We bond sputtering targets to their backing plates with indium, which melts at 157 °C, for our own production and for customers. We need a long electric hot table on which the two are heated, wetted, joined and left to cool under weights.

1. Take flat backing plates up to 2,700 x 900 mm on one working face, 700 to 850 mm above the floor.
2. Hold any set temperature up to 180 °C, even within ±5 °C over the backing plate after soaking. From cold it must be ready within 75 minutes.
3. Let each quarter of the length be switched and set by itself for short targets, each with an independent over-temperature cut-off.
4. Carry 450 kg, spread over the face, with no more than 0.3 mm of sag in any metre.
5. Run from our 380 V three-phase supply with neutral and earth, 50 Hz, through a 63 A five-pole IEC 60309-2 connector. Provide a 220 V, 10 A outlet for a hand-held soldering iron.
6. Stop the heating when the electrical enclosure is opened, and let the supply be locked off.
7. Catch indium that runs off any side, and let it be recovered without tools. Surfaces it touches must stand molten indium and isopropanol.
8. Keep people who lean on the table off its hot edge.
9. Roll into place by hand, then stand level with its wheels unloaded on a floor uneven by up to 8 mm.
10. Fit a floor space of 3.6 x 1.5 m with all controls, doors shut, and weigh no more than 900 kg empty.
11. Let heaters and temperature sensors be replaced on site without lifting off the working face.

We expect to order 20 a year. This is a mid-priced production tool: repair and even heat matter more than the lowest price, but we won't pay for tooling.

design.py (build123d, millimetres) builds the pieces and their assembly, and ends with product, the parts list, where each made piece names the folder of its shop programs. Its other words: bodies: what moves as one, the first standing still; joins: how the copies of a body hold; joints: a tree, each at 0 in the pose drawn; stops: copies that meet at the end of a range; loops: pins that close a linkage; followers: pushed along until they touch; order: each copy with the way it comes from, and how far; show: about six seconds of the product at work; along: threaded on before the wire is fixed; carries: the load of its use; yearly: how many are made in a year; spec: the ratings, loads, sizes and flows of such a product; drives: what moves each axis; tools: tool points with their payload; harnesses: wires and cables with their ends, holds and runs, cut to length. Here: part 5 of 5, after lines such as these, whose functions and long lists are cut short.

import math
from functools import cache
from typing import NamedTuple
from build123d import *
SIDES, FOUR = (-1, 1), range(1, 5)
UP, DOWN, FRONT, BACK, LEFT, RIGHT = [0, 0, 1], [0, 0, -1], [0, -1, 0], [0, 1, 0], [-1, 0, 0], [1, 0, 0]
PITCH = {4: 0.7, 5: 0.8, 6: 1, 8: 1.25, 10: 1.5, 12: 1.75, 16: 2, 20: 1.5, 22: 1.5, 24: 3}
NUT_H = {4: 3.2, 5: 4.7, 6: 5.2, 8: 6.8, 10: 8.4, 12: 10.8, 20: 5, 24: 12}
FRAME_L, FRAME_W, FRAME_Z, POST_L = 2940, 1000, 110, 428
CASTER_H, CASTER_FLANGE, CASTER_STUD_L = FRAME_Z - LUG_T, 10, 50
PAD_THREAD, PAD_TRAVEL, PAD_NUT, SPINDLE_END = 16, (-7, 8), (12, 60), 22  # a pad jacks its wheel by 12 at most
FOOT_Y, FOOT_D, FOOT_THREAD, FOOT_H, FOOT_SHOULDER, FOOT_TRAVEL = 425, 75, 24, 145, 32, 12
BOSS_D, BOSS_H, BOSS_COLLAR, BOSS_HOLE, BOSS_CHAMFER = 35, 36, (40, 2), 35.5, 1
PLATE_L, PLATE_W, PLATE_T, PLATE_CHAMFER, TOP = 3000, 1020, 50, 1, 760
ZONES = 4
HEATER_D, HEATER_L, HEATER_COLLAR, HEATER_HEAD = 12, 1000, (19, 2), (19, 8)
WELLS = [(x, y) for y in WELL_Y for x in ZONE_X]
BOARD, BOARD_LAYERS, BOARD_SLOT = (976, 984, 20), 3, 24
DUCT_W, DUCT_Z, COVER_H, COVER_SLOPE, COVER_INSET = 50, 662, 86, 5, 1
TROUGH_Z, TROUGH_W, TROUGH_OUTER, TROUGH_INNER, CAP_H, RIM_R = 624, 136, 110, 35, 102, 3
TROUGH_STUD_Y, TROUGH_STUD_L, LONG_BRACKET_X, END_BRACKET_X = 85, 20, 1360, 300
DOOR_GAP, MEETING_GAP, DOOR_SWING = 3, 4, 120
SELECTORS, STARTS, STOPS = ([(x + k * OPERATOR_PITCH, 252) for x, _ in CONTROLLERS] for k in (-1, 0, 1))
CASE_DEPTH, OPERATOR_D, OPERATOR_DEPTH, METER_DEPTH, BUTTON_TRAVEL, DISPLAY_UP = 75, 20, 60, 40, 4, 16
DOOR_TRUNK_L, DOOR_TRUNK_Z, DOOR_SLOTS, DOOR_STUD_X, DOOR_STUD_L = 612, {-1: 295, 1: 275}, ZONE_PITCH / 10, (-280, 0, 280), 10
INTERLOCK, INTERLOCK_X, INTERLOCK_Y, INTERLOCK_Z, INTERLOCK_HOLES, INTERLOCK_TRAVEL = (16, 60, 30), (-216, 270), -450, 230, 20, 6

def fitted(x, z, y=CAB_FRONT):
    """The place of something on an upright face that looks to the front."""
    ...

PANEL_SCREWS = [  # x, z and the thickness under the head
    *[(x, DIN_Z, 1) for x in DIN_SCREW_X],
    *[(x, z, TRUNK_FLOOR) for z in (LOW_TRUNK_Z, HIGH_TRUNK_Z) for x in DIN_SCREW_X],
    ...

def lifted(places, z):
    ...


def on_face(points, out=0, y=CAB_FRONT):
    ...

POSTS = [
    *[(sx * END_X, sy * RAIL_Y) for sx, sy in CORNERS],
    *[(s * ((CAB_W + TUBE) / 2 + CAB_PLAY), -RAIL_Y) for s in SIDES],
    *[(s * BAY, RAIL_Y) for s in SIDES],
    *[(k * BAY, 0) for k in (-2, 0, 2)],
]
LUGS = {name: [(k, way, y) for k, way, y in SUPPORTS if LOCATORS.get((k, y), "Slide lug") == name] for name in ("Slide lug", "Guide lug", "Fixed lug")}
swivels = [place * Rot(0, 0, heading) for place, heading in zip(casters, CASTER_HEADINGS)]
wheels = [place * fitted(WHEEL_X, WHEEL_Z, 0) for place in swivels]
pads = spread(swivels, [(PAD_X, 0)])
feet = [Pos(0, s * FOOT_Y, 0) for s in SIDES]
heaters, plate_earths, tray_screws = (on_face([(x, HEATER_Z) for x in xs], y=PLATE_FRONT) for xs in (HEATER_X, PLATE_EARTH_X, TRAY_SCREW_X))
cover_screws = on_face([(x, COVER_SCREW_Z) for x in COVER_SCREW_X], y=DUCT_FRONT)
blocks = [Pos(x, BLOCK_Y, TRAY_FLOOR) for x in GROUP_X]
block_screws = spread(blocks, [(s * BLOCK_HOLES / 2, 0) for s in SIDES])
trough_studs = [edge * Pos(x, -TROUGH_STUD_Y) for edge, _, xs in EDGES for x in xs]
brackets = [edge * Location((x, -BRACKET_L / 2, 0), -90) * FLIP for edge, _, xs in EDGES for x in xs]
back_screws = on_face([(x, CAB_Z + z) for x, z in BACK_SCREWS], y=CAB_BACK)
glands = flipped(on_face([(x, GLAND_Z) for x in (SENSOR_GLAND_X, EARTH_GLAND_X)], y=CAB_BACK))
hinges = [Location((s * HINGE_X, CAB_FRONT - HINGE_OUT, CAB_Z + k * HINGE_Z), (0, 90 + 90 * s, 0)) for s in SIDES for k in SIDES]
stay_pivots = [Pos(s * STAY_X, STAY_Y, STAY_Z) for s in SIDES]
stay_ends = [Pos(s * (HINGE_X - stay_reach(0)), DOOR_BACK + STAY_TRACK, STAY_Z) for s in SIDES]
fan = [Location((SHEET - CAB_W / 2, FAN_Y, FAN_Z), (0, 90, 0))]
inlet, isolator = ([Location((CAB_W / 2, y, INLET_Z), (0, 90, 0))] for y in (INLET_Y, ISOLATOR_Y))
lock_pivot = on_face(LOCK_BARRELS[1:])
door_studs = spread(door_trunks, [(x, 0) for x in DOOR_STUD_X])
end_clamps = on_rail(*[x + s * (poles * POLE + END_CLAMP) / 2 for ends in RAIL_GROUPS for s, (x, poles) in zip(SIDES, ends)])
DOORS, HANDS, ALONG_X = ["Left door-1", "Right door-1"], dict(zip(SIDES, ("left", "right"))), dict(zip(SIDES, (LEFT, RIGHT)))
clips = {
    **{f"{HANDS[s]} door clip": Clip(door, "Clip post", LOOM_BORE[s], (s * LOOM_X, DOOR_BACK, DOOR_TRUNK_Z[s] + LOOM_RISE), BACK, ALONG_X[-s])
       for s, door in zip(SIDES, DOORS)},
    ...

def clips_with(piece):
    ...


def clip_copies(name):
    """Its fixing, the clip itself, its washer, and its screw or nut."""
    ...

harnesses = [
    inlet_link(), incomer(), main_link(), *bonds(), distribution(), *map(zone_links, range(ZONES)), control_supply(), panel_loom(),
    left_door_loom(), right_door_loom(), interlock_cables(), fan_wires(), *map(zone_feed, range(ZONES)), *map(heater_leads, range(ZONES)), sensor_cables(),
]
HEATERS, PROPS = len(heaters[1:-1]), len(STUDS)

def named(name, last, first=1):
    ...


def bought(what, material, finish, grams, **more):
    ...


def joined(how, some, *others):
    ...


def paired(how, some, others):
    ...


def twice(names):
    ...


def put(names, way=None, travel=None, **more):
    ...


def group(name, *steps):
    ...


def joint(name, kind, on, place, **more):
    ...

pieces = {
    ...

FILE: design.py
    "Control terminals": bought("rail terminal block, 14 three-deck ways with earth foot and plug-in bridges, 2.5 mm2", "PA6 V0", "grey plastic", 380),
    "Meter terminals": bought("rail terminal block, 8 three-deck ways with earth foot and plug-in bridges, 2.5 mm2", "PA6 V0", "grey plastic", 220),
    "Feed terminals": bought("screw-down terminal block, two poles, 4 mm2, 380 V 32 A", "PA6 V0", "grey plastic", 25),
    "Current transformer": bought("wound-primary current transformer for a 35 mm rail, 15/1 A, 2.5 VA", "PC V0", "black plastic", 200),
    "Solid-state relay": bought("three-phase solid-state relay, 380 V 40 A, input 3 to 32 V", "PBT-GF30 V0", "black plastic", 380),
    "Earth bar": bought("brass earth terminal bar, nine ways", "brass", "brass", 215),
}

BASE_RAILS, TOP_RAILS, LOW_ENDS, HIGH_ENDS = named("Long rail", 2), named("Long rail", 4, 3), named("End rail", 2), named("End rail", 4, 3)
BEARERS = [HIGH_ENDS[0], *named("Cross member", 7, 3), HIGH_ENDS[1]]
SILLS = ["Cross member-1", "Foot bearer-1", "Cross member-2"]
TROUGHS = [  # each with its studs' and brackets' numbers, its rail and the way it draws out
    ("Long trough-1", (3, 1), TOP_RAILS[0], FRONT), ("Long trough-2", (6, 4), TOP_RAILS[1], BACK),
    ("End trough-1", (8, 7), HIGH_ENDS[0], LEFT), ("End trough-2", (10, 9), HIGH_ENDS[1], RIGHT),
]
CABINET_SIDES, DECKS = ["Left side-1", "Right side-1"], ["Cabinet floor-1", "Cabinet roof-1"]
DOOR_BODIES, STAYS = ["left door", "right door"], ["left stay", "right stay"]
INTERLOCKS, END_TAPES = ["left interlock", "right interlock"], ["Left end tape-1", "Right end tape-1"]
RAIL_GEAR = ["Sensor terminals-1", "Control terminals-1", *[f"{name}-{n}" for n in FOUR for name in ("Zone breaker", "Contactor", "Current transformer")],
             "Distribution block-1", "Control fuse-1", "Socket breaker-1", "Main breaker-1", "Meter terminals-1"]

joins = [
    # MIG fillets on the frame; the pan is stitched
    *joined("weld", LOW_ENDS + SILLS + named("Cabinet bearer", 2), *BASE_RAILS),
    *joined("weld", BEARERS, *TOP_RAILS),
    *paired("weld", named("Caster rail", 4), twice(LOW_ENDS)),
    *paired("weld", named("Caster rail", 4), twice(SILLS[::2])),
    *[[f"Post-{n}", rails[y > 0], "weld"] for n, (_, y) in enumerate(POSTS, 1) if y for rails in (BASE_RAILS, TOP_RAILS)],
    *paired("weld", named("Post", 11, 9), SILLS),
    *paired("weld", named("Post", 11, 9), BEARERS[1::2]),
    *paired("weld", named("Caster plate", 4), named("Caster rail", 4)),
    *paired("weld", named("Caster plate", 4), BASE_RAILS * 2),
    *paired("weld", named("Caster plate", 4), twice(LOW_ENDS)),
    *joined("weld", named("Foot boss", 2), "Foot bearer-1"),
    *[[f"{name}-{n}", BEARERS[k + 3], "weld"] for name, some in LUGS.items() for n, (k, _, _) in enumerate(some, 1)],
    *[join for _, numbers, rail, _ in TROUGHS for join in joined("weld", named("Trough bracket", *numbers), rail)],
    *paired("weld", twice(named("Sensor tray", 2)), ["Post-9", "Post-10", "Post-10", "Post-11"]),
    *joined("weld", TOP_RAILS + BEARERS + named("Conduit collar", 4), "Insulation pan-1"),
    *paired("weld", named("Conduit collar", 4), named("Lead conduit", 4)),
    *paired("rests", named("Middle insulation", 3), ["Insulation pan-1", *named("Middle insulation", 2)]),
    *paired("rests", named("End insulation", 6), ["Insulation pan-1"] * 2 + named("End insulation", 4)),
    # Silicone adhesive for 260 C
    *paired("glue", named("Mica washer", PROPS), named("Slide sleeve", PROPS)),
    *joined("glue", ["Edge seal-1", "Seam tape-1"], "Hot plate-1"),
    *paired("glue", named("Cover gasket", 2), named("Cover end", 2)),
    *paired("glue", END_TAPES, named("Cover end", 2)),
    # TIG on stainless; the studs are projection-welded
    *joined("press", named("Cover nut", len(cover_screws)) + named("Block nut", len(block_screws)), "Terminal tray-1"),
    *joined("weld", named("Tray earth stud", 2), "Terminal tray-1"),
    *joined("weld", named("Cover end", 2), "Terminal cover-1"),
    *paired("weld", named("Trough cap", 8), twice([name for name, *_ in TROUGHS])),
    *[join for name, numbers, _, _ in TROUGHS for join in joined("weld", named("Trough stud", *numbers), name)],
    *paired("glue", named("Warning sign", 2), ["Long trough-1", "Right door-1"]),
    # Cabinet: TIG seams, ground flush on the face; the door stop is spot-welded
    *joined("weld", CABINET_SIDES + ["Mullion-1", *named("Jamb plate", 2)], *DECKS),
    *paired("weld", named("Jamb plate", 2), CABINET_SIDES),
    *joined("weld", named("Cabinet weld nut", 4) + named("Interlock bracket", 2), DECKS[0]),
    *paired("press", named("Interlock nut", 4), twice(named("Interlock bracket", 2))),
    *joined("press", named("Back nut", 6), DECKS[0]),
    *joined("press", named("Back nut", 12, 7), DECKS[1]),
    *paired("press", named("Back nut", 14, 13), CABINET_SIDES),
    *joined("press", named("Standoff", 6), "Cabinet back-1"),
    *paired("weld", named("Hinge frame leaf", 4), twice(CABINET_SIDES)),
    *paired("weld", named("Hinge door leaf", 4), twice(DOORS)),
    *paired("press", named("Hinge pin", 4), named("Hinge frame leaf", 4)),
    *paired("weld", named("Earth stud", 4), [*DOORS, DECKS[1], BEARERS[4]]),
    *paired("weld", named("Door stud", len(door_studs)), [door for door in DOORS for _ in DOOR_STUD_X]),
    *[[clip_copies(name)[0], clips[name].host, how] for fixing, how in (("Clip post", "weld"), ("Tie stud", "weld"), ("Clip nut", "press")) for name in clips_with(fixing)],
    ["Door lip-1", "Left door-1", "weld"],
    *joined("weld", ["Door stop-1", "Lock keeper-1"], "Mullion-1"),
    *joined("weld", named("Stay hanger", 2), DECKS[1]),
    *paired("weld", named("Stay rail", 2), DOORS),
    *paired("press", named("Stay nut", 4), named("Stay hanger", 2) + named("Stay arm", 2)),
    *joined("glue", ["Door seal-1"], *DECKS, *CABINET_SIDES),
    ["Mullion seal-1", "Mullion-1", "glue"],
    *joined("press", named("Filter nut", 4), "Right side-1"),
    ["Filter grille-1", "Filter housing-1", "snap"],
    *paired("clamp", named("Panel clip", 6), named("Controller", 4) + named("Limit controller", 2)),
    *joined("snap", RAIL_GEAR + named("End clamp", len(end_clamps)), "DIN rail-1"),
    *[join for name in ("Trunking", "Door trunking") for join in paired("snap", named(f"{name} lid", 2), named(name, 2))],
]


def clip_sets(host):
    """The fixings on one piece, their clips, the washers, and the screws or nuts."""
    return [list(alike) for alike in zip(*[clip_copies(name) for name, clip in clips.items() if clip.host == host])]


def door_parts(n):
    """What each door has alike, in the order of fitting: rail, studs and posts, then duct, clips and earth lug, washers, nuts and lid."""
    def one(*names):
        return [f"{name}-{n}" for name in names]

    def three(name):
        return named(name, 3 * n, 3 * n - 2)

    posts, bands, washers, screws = clip_sets(DOORS[n - 1])
    return [one("Stay rail", "Earth stud") + three("Door stud") + posts, one("Earth lug", "Door trunking") + bands,
            one("Earth washer") + three("Door washer") + washers, one("Earth lock washer"), one("Earth nut") + three("Door nut") + screws,
            one("Door trunking lid")]


bodies = {
    "frame": [],
    "left door": ["Left door-1", "Door lip-1", *named("Hinge door leaf", 2), *named("Controller", 4), *named("Controller display", 4),
                  *named("Limit controller", 2), *named("Panel clip", 6), *named("Legend plate", 12), *named("Selector switch", 4),
                  *named("Start switch", 4), *named("Stop switch", 4), *named("Ring nut", 12), *sum(door_parts(1), [])],
    "right door": ["Right door-1", *named("Hinge door leaf", 4, 3), *named("Ammeter", 4), *named("Ammeter dial", 4), *named("Ammeter glass", 4),
                   *named("Meter nut", 8), "Legend plate-13", "Power lamp-1", *named("Ring nut", 15, 13), "Socket-1", *named("Socket screw", 2), "Lock body-1",
                   "Rating plate-1", *named("Rivet", 4), "Warning sign-2", *sum(door_parts(2), [])],
    **{stay: [f"Stay arm-{n}", *[f"Stay {part}-{n + 2}" for part in ("nut", "bush", "screw")]] for n, stay in enumerate(STAYS, 1)},
    "lock": ["Lock handle-1", "Lock cam-1", "Cam screw-1"],
    "fan": ["Fan rotor-1"],
    "isolator": ["Isolator handle-1"],
    **{name: [f"Interlock plunger-{n}"] for n, name in enumerate(INTERLOCKS, 1)},
    **{f"{body} {n}": [f"{piece}-{n}"] for n in FOUR for body, piece in (
        ("selector", "Selector knob"), ("start", "Start button"), ("stop", "Stop button"),
        ("swivel", "Caster housing"), ("wheel", "Caster wheel"), ("pad", "Caster pad"))},
    **{f"{body} {n}": [f"{piece}-{n}"] for n in (1, 2) for body, piece in (("foot", "Levelling foot"), ("foot nut", "Foot lock nut"))},
}

FOOT_TURN = 360 * FOOT_TRAVEL / PITCH[FOOT_THREAD]
FOOT_NUT_TURN = 360 * (FRAME_Z - BOSS_COLLAR[1] - NUT_H[FOOT_THREAD] - FOOT_SHOULDER) / PITCH[FOOT_THREAD]
joints = [
    joint("right door", "hinge", "frame", hinges[2], axis=UP, range=[0, DOOR_SWING], after={"lock": 90}, holds_by="hand"),
    joint("left door", "hinge", "frame", hinges[0], axis=DOWN, range=[0, DOOR_SWING], after={"lock": 90, "right door": 90}, holds_by="hand"),
    *[joint(stay, "hinge", "frame", place) for stay, place in zip(STAYS, stay_pivots)],
    joint("lock", "hinge", "right door", lock_pivot[0], range=[0, 90], holds_by=["Lock body-1", "Lock handle-1"]),
    joint("fan", "hinge", "frame", fan[0]),
    joint("isolator", "hinge", "frame", isolator[0], axis=LEFT, range=[0, 90], holds_by=["Isolator switch-1", "Isolator handle-1"]),
    *[joint(name, "slide", "frame", fitted(x, INTERLOCK_Z, INTERLOCK_Y), range=[0, INTERLOCK_TRAVEL]) for name, x in zip(INTERLOCKS, INTERLOCK_X)],
    *[joint(f"selector {n}", "hinge", "left door", place, axis=BACK, range=[0, 90], holds_by=[f"Selector switch-{n}", f"Selector knob-{n}"])
      for n, place in zip(FOUR, on_face(SELECTORS))],
    *[joint(f"{name} {n}", "slide", "left door", place, axis=BACK, range=[0, BUTTON_TRAVEL])
      for name, points in (("start", STARTS), ("stop", STOPS)) for n, place in zip(FOUR, on_face(points))],
    *[joint(f"swivel {n}", "hinge", "frame", place) for n, place in zip(FOUR, lifted(swivels, CASTER_H))],
    *[joint(f"wheel {n}", "hinge", f"swivel {n}", place) for n, place in zip(FOUR, wheels)],
    # Screwed down, pads and feet lift the table
    *[joint(f"pad {n}", "screw", f"swivel {n}", place, pitch=PITCH[PAD_THREAD], range=[360 * way / PITCH[PAD_THREAD] for way in PAD_TRAVEL])
      for n, place in zip(FOUR, pads)],
    *[joint(f"foot {n}", "screw", "frame", place, pitch=PITCH[FOOT_THREAD], range=[-FOOT_TURN, FOOT_TURN], after={f"foot nut {n}": FOOT_TURN})
      for n, place in zip(FOUR, feet)],
    *[joint(f"foot nut {n}", "screw", f"foot {n}", place, axis=DOWN, pitch=PITCH[FOOT_THREAD], range=[-FOOT_TURN, FOOT_NUT_TURN],
            after={f"foot {n}": -FOOT_TURN}) for n, place in zip(FOUR, feet)],
]

stops = [
    {"joint": "left door", "at": DOOR_SWING, "between": ["Stay rail-1", "Stay bush-3"]},
    {"joint": "right door", "at": DOOR_SWING, "between": ["Stay rail-2", "Stay bush-4"]},
    {"joint": "left door", "at": 0, "between": ["Door lip-1", "Door stop-1"]},
    {"joint": "right door", "at": 0, "between": ["Right door-1", "Door lip-1"]},
]

frame_order = [
    put(BASE_RAILS[0]),
    put(LOW_ENDS + SILLS + named("Cabinet bearer", 2), BACK, 60),
    put(BASE_RAILS[1], BACK, 60),
    put(named("Caster rail", 4), UP, 60),
    put(named("Caster plate", 4) + named("Foot boss", 2), DOWN, 45),
    put(named("Post", len(POSTS)), UP, 20),
    put(named("Sensor tray", 2), FRONT, 20),
    put(TOP_RAILS, UP, 20),
    put(BEARERS, UP, 60),
    put("Earth stud-4", DOWN, 20),
    put([name for kind, some in LUGS.items() for name in named(kind, len(some))] + named("Trough bracket", len(brackets)), UP, 60),
    group("pan", put("Insulation pan-1"), put(named("Lead conduit", 4), path=[[0, 5.5, 0], [0, 0, 130]]),
          put(named("Conduit collar", 4), DOWN, 55)),
    put("@pan", UP, 80),
    put([f"Caster {part}-{n}" for n in FOUR for part in ("flange", "housing", "wheel", "pad")], DOWN, 20),
    put(named("Caster stud", 16), UP, 80),
    put(named("Caster washer", 16), UP, 60),
    put(named("Caster nut", 16), UP, 60),
    put(named("Foot lock nut", 2), DOWN, 20),
    put(named("Levelling foot", 2), DOWN, 60),
    *[put(name, UP, 80) for k in range(BOARD_LAYERS) for name in (named("Middle insulation", k + 1, k + 1), named("End insulation", 2 * k + 2, 2 * k + 1))],
]

plate_order = [
    group(
        "plate",
        put("Hot plate-1"),
        put("Edge seal-1", FRONT, 20),
        put(named("Support stud", PROPS), DOWN, 45),
        put(named("Jam nut", PROPS), DOWN, 135),
        put(named("Slide sleeve", PROPS), DOWN, 55),
        put(named("Mica washer", PROPS), DOWN, 45),
    ),
    put("@plate", UP, 140),
    put(named("Lower washer", PROPS), DOWN, 30),
    put(named("Keeper nut", PROPS), DOWN, 30),
    put(named("Thermocouple", len(WELLS)), DOWN, 120),
    group("tray", put("Terminal tray-1"), put(named("Cover nut", len(cover_screws)), BACK, 10),
          put(named("Block nut", len(block_screws)) + clip_sets("Terminal tray-1")[0], DOWN, 10),
          put(named("Ceramic block", len(blocks)) + named("Tray earth stud", 2), UP, 85), put(named("Block screw", len(block_screws)), UP, 85),
          *[put(names, UP, 85) for names in (named("Nickel earth lug", 4, 3), named("Conical washer", 4, 3), named("Tray earth nut", 2))]),
    put("@tray", FRONT, 60),
    put(named("Tray screw", len(tray_screws)), FRONT, 60),
    *[put(named(name, 2), FRONT, 60) for name in ("Serrated washer", "Plate earth washer", "Nickel earth lug", "Conical washer", "Plate earth screw")],
    put(named("Cartridge heater", HEATERS) + named("End heater", 2), FRONT, HEATER_L + DUCT_W),
]
duct_order = [  # once the cabinet is in, the feeds are drawn through their sleeving and connected
    put(named("Lead sleeve", ZONES), in_place="threaded"),
    *[put(names, UP, 100) for names in clip_sets("Terminal tray-1")[1:]],
    group("cover", put("Terminal cover-1"), put("Cover end-1", LEFT, 10), put("Cover end-2", RIGHT, 10), put(named("Cover gasket", 2), DOWN, 95),
          put(END_TAPES, UP, 95)),
    put("@cover", FRONT, 80),
    *[put(named(name, len(cover_screws)), FRONT, 20) for name in ("Cover washer", "Cover screw")],
    put("Seam tape-1", UP, 60),
]


def earth_steps(n):
    return [put(name, DOWN, 20) for name in (f"Bond lug-{n - 2}", *[f"Earth {part}-{n}" for part in ("washer", "lock washer", "nut")])]


left_door_steps = group(
    "left door",
    put("Left door-1"),
    put(named("Hinge door leaf", 2), LEFT, 15),
    put(["Door lip-1", *door_parts(1)[0]], BACK, 25),
    put(named("Legend plate", 12), FRONT, 10),
    put([f"{name}-{n}" for n in FOUR for name in ("Selector switch", "Selector knob", "Start switch", "Start button", "Stop switch", "Stop button")], FRONT, 70),
    put(named("Controller", 4) + named("Controller display", 4) + named("Limit controller", 2), FRONT, 85),
    put(named("Ring nut", 12) + named("Panel clip", 6), BACK, 85),
    *[put(names, BACK, 70) for names in door_parts(1)[1:]],
)
right_door_steps = group(
    "right door",
    put("Right door-1"),
    put(named("Hinge door leaf", 4, 3), RIGHT, 15),
    put(door_parts(2)[0], BACK, 25),
    put(["Rating plate-1", "Warning sign-2", "Legend plate-13"], FRONT, 10),
    put(named("Rivet", 4), FRONT, 10),
    put(named("Ammeter", 4) + named("Ammeter dial", 4) + named("Ammeter glass", 4), FRONT, 60),
    put(["Power lamp-1", "Socket-1", "Lock body-1", "Lock handle-1"], FRONT, 70),
    put(named("Ring nut", 15, 13) + named("Meter nut", 8) + named("Socket screw", 2), BACK, 60),
    *[put(names, BACK, 70) for names in door_parts(2)[1:]],
)
panel_steps = group(
    "panel",
    put("Cabinet back-1"),
    put(clip_sets("Cabinet back-1")[0], FRONT, 15),
    put([*named("Standoff", 6), "Sensor gland-1", "Earth gland-1"], BACK, 25),
    put(named("Gland nut", len(glands)), FRONT, 15),
    put("Mounting plate-1", FRONT, 20),
    put(["DIN rail-1", *named("Trunking", 2), "Earth bar-1", *named("Heat sink", 4), *named("Feed terminals", 4), *clip_sets("Mounting plate-1")[0]], FRONT, 20),
    put(named("Standoff screw", 6) + named("Panel screw", len(PANEL_SCREWS)), FRONT, 90),
    *[put(back + plate, FRONT, 80) for back, plate in zip(clip_sets("Cabinet back-1")[1:], clip_sets("Mounting plate-1")[1:])],
    put(named("Solid-state relay", 4), FRONT, 40),
    put(named("Relay screw", 16), FRONT, 45),
    *[put(name, FRONT, 100) for name in RAIL_GEAR],
    put(named("End clamp", len(end_clamps)), FRONT, 100),
    put(named("Trunking lid", 2), FRONT, 100),  # they keep the panel's own wires in; through the open doors they snap off and on again for the others
)
cabinet_order = [
    group(
        "cabinet",
        put(DECKS[0]),
        put(named("Cabinet weld nut", 4) + named("Interlock bracket", 2) + clip_sets(DECKS[0])[0], UP, 50),
        put(named("Interlock nut", 4), LEFT, 10),
        group("mullion", put("Mullion-1"), put("Door stop-1", FRONT, 10), put("Lock keeper-1", BACK, 10)),
        put("@mullion", UP, 50),
        group("roof", put(DECKS[1]), put(named("Stay hanger", 2), BACK, 50), put(named("Stay nut", 2), UP, 10)),
        put("@roof", UP, 60),
        put(["Earth stud-3", *clip_sets(DECKS[1])[0]], DOWN, 20),
        put(named("Back nut", 12), FRONT, 10),
        *[step for n, (side, way) in enumerate(zip(CABINET_SIDES, (LEFT, RIGHT)), 1) for step in (
            group(f"side {n}", put(side), put(f"Back nut-{12 + n}", FRONT, 10), put(f"Jamb plate-{n}", BACK, 20)), put(f"@side {n}", way, 160))],
        put(clip_sets(CABINET_SIDES[0])[0], RIGHT, 20),
        put(named("Filter nut", 4), LEFT, 10),
        put(named("Hinge frame leaf", 4), FRONT, 25),
        put(["Door seal-1", "Mullion seal-1"], FRONT, 35),
        put(named("Grommet", 4), UP, 10),
        *earth_steps(3),
        *[put(names, way, 20) for host, way in ((DECKS[0], UP), (DECKS[1], DOWN), (CABINET_SIDES[0], RIGHT)) for names in clip_sets(host)[1:]],
        put(named("Interlock switch", 2) + named("Interlock plunger", 2), RIGHT, 20),
        put(named("Interlock screw", 4), RIGHT, 30),
        put(["Fan frame-1", "Fan rotor-1"], path=[[40, 0, 0], [0, 220, 0]]),
        put("Fan guard-1", LEFT, 10),
        put(named("Fan screw", 4), LEFT, 20),
        put("Fan guard-2", path=[[10, 0, 0], [0, 220, 0]]),
        put(named("Fan screw", 8, 5), RIGHT, 20),
        *[put(f"Fan earth {part}-1", RIGHT, 20) for part in ("washer", "lug", "screw")],
        *[put(names, RIGHT, 25) for names in ("Filter housing-1", named("Filter screw", 4), "Filter mat-1", "Filter grille-1")],
        put(["Supply inlet-1", "Isolator switch-1", "Isolator handle-1"], RIGHT, 70),
        put(named("Inlet screw", 4) + named("Isolator screw", 4), RIGHT, 20),
        put(named("Inlet nut", 4) + named("Isolator nut", 4), LEFT, 70),
        *[step for n in (1, 2) for step in (group(f"stay {n}", put(f"Stay arm-{n}"), put(f"Stay nut-{n + 2}", UP, 10)), put(f"@stay {n}", FRONT, 80))],
        *[put(named(name, 2), DOWN, 20) for name in ("Stay bush", "Stay screw")],
        left_door_steps,
        put("@left door", path=[[3.3, 0, 0], [0, -100, 0]]),
        put(named("Hinge pin", 2), UP, 55),
        right_door_steps,
        put("@right door", path=[[-3.3, 0, 0], [0, -100, 0]]),
        put(named("Hinge pin", 4, 3), UP, 55),
        *[put(named(name, 4, 3), DOWN, 20) for name in ("Stay bush", "Stay screw")],
        put("Lock cam-1", BACK, 250),
        put("Cam screw-1", BACK, 250),
        panel_steps,
        put("@panel", BACK, 130),
        put(named("Back screw", len(back_screws)), BACK, 15),
    ),
    put("@cabinet", path=[[0, 95, 0], [-2500, 0, 0]]),
    put(named("Cabinet washer", 4), DOWN, 70),
    put(named("Cabinet bolt", 4), DOWN, 70),
    *earth_steps(4),
]
TIPPED = {"at": [0, -FRAME_W / 2, TROUGH_Z + TROUGH_INNER], "axis": LEFT, "angle": 16}
trough_order = [  # the front trough goes under the terminal duct tipped; the others are set down level
    *[group(f"trough {n}", put(name), put(named("Trough cap", 2 * n, 2 * n - 1), UP, 120), put(named("Trough stud", *numbers), DOWN, 10))
      for n, (name, numbers, _, _) in enumerate(TROUGHS, 1)],
    put("@trough 1", FRONT, 160, turn=TIPPED),
    *[put(f"@trough {n}", path=[[0, 0, TROUGH_STUD_L + 2], [160 * v for v in way]]) for n, (*_, way) in enumerate(TROUGHS[1:], 2)],
    *[put(named(name, len(trough_studs)), DOWN, 25) for name in ("Trough washer", "Wing nut")],
    put("Warning sign-1", FRONT, 10),
]

product = {
    "name": "Four-zone target bonding heating platform",
    "yearly": 20,
    "pieces": pieces,
    "bodies": bodies,
    "joins": joins,
    "joints": joints,
    "stops": stops,
    "loops": [{"type": "slot", "between": [door, stay], "at": list(end.position), "axis": UP, "along": RIGHT}
              for door, stay, end in zip(DOOR_BODIES, STAYS, stay_ends)],
    "followers": [{"joint": name, "between": [f"Interlock plunger-{n}", door], "toward": 1} for n, name, door in zip(FOUR, INTERLOCKS, DOORS)],
    "drives": [{"joint": "fan", "by": ["Fan frame-1", "Fan rotor-1"], "rated": 0.02, "peak": 0.03, "speed": 15600, "brake": False}],
    "tools": [{"on": "Hot plate-1", "at": [0, 0, TOP], "payload_kg": 500}],
    "carries": [{"on": ["Hot plate-1"], "newtons": 4900}],
    "harnesses": [harness.listed() for harness in harnesses],
    "order": frame_order + plate_order + cabinet_order + duct_order + trough_order,
    "show": [
        {"move": {"isolator": 90}, "seconds": 0.4},
        {"move": {**{f"selector {n}": 90 for n in FOUR}, "fan": 720}, "seconds": 0.8},
        {"move": {**{f"start {n}": BUTTON_TRAVEL for n in FOUR}, "fan": 1080}, "seconds": 0.4},
        {"light": True, "seconds": 0.2},
        {"move": {**{f"start {n}": 0 for n in FOUR}, "fan": 1800}, "seconds": 0.8},
        {"move": {**{f"stop {n}": BUTTON_TRAVEL for n in FOUR}, "fan": 2160}, "seconds": 0.4},
        {"move": {"isolator": 0, "lock": 90}, "seconds": 0.4},
        {"light": False, "seconds": 0.1},
        {"move": {"right door": 105}, "seconds": 0.8},
        {"move": {"left door": 105}, "seconds": 1},
        {"move": {"left door": 0}, "seconds": 0.8},
        {"move": {"right door": 0}, "seconds": 0.7},
        {"move": {**{f"{name} {n}": 0 for n in FOUR for name in ("stop", "selector")}, "lock": 0}, "seconds": 0.4},
    ],
    "spec": {
        "size": [FRAME_L + 2 * TROUGH_W, FRAME_W + 2 * TROUGH_W, TOP],
        "grams": 750000,
        "volts": 380,
        "watts": 24800,
        "range_c": [20, 200],
        "wetted": ["Hot plate-1", "Seam tape-1", "Terminal cover-1", *[name for name, *_ in TROUGHS]],
        "meets": ["molten indium", "isopropanol"],
        "hot": {"Hot plate-1": 200, **{heater: 265 for heater in named("Cartridge heater", HEATERS)}, **{heater: 315 for heater in named("End heater", 2)}},
        "loads": [{"on": "Hot plate-1", "newtons": 4900, "way": DOWN, "at": [0, 0, TOP]}],
        "mates": [["Foot boss-1", "M24"], ["DIN rail-1", "DIN rail"]],
    },
}
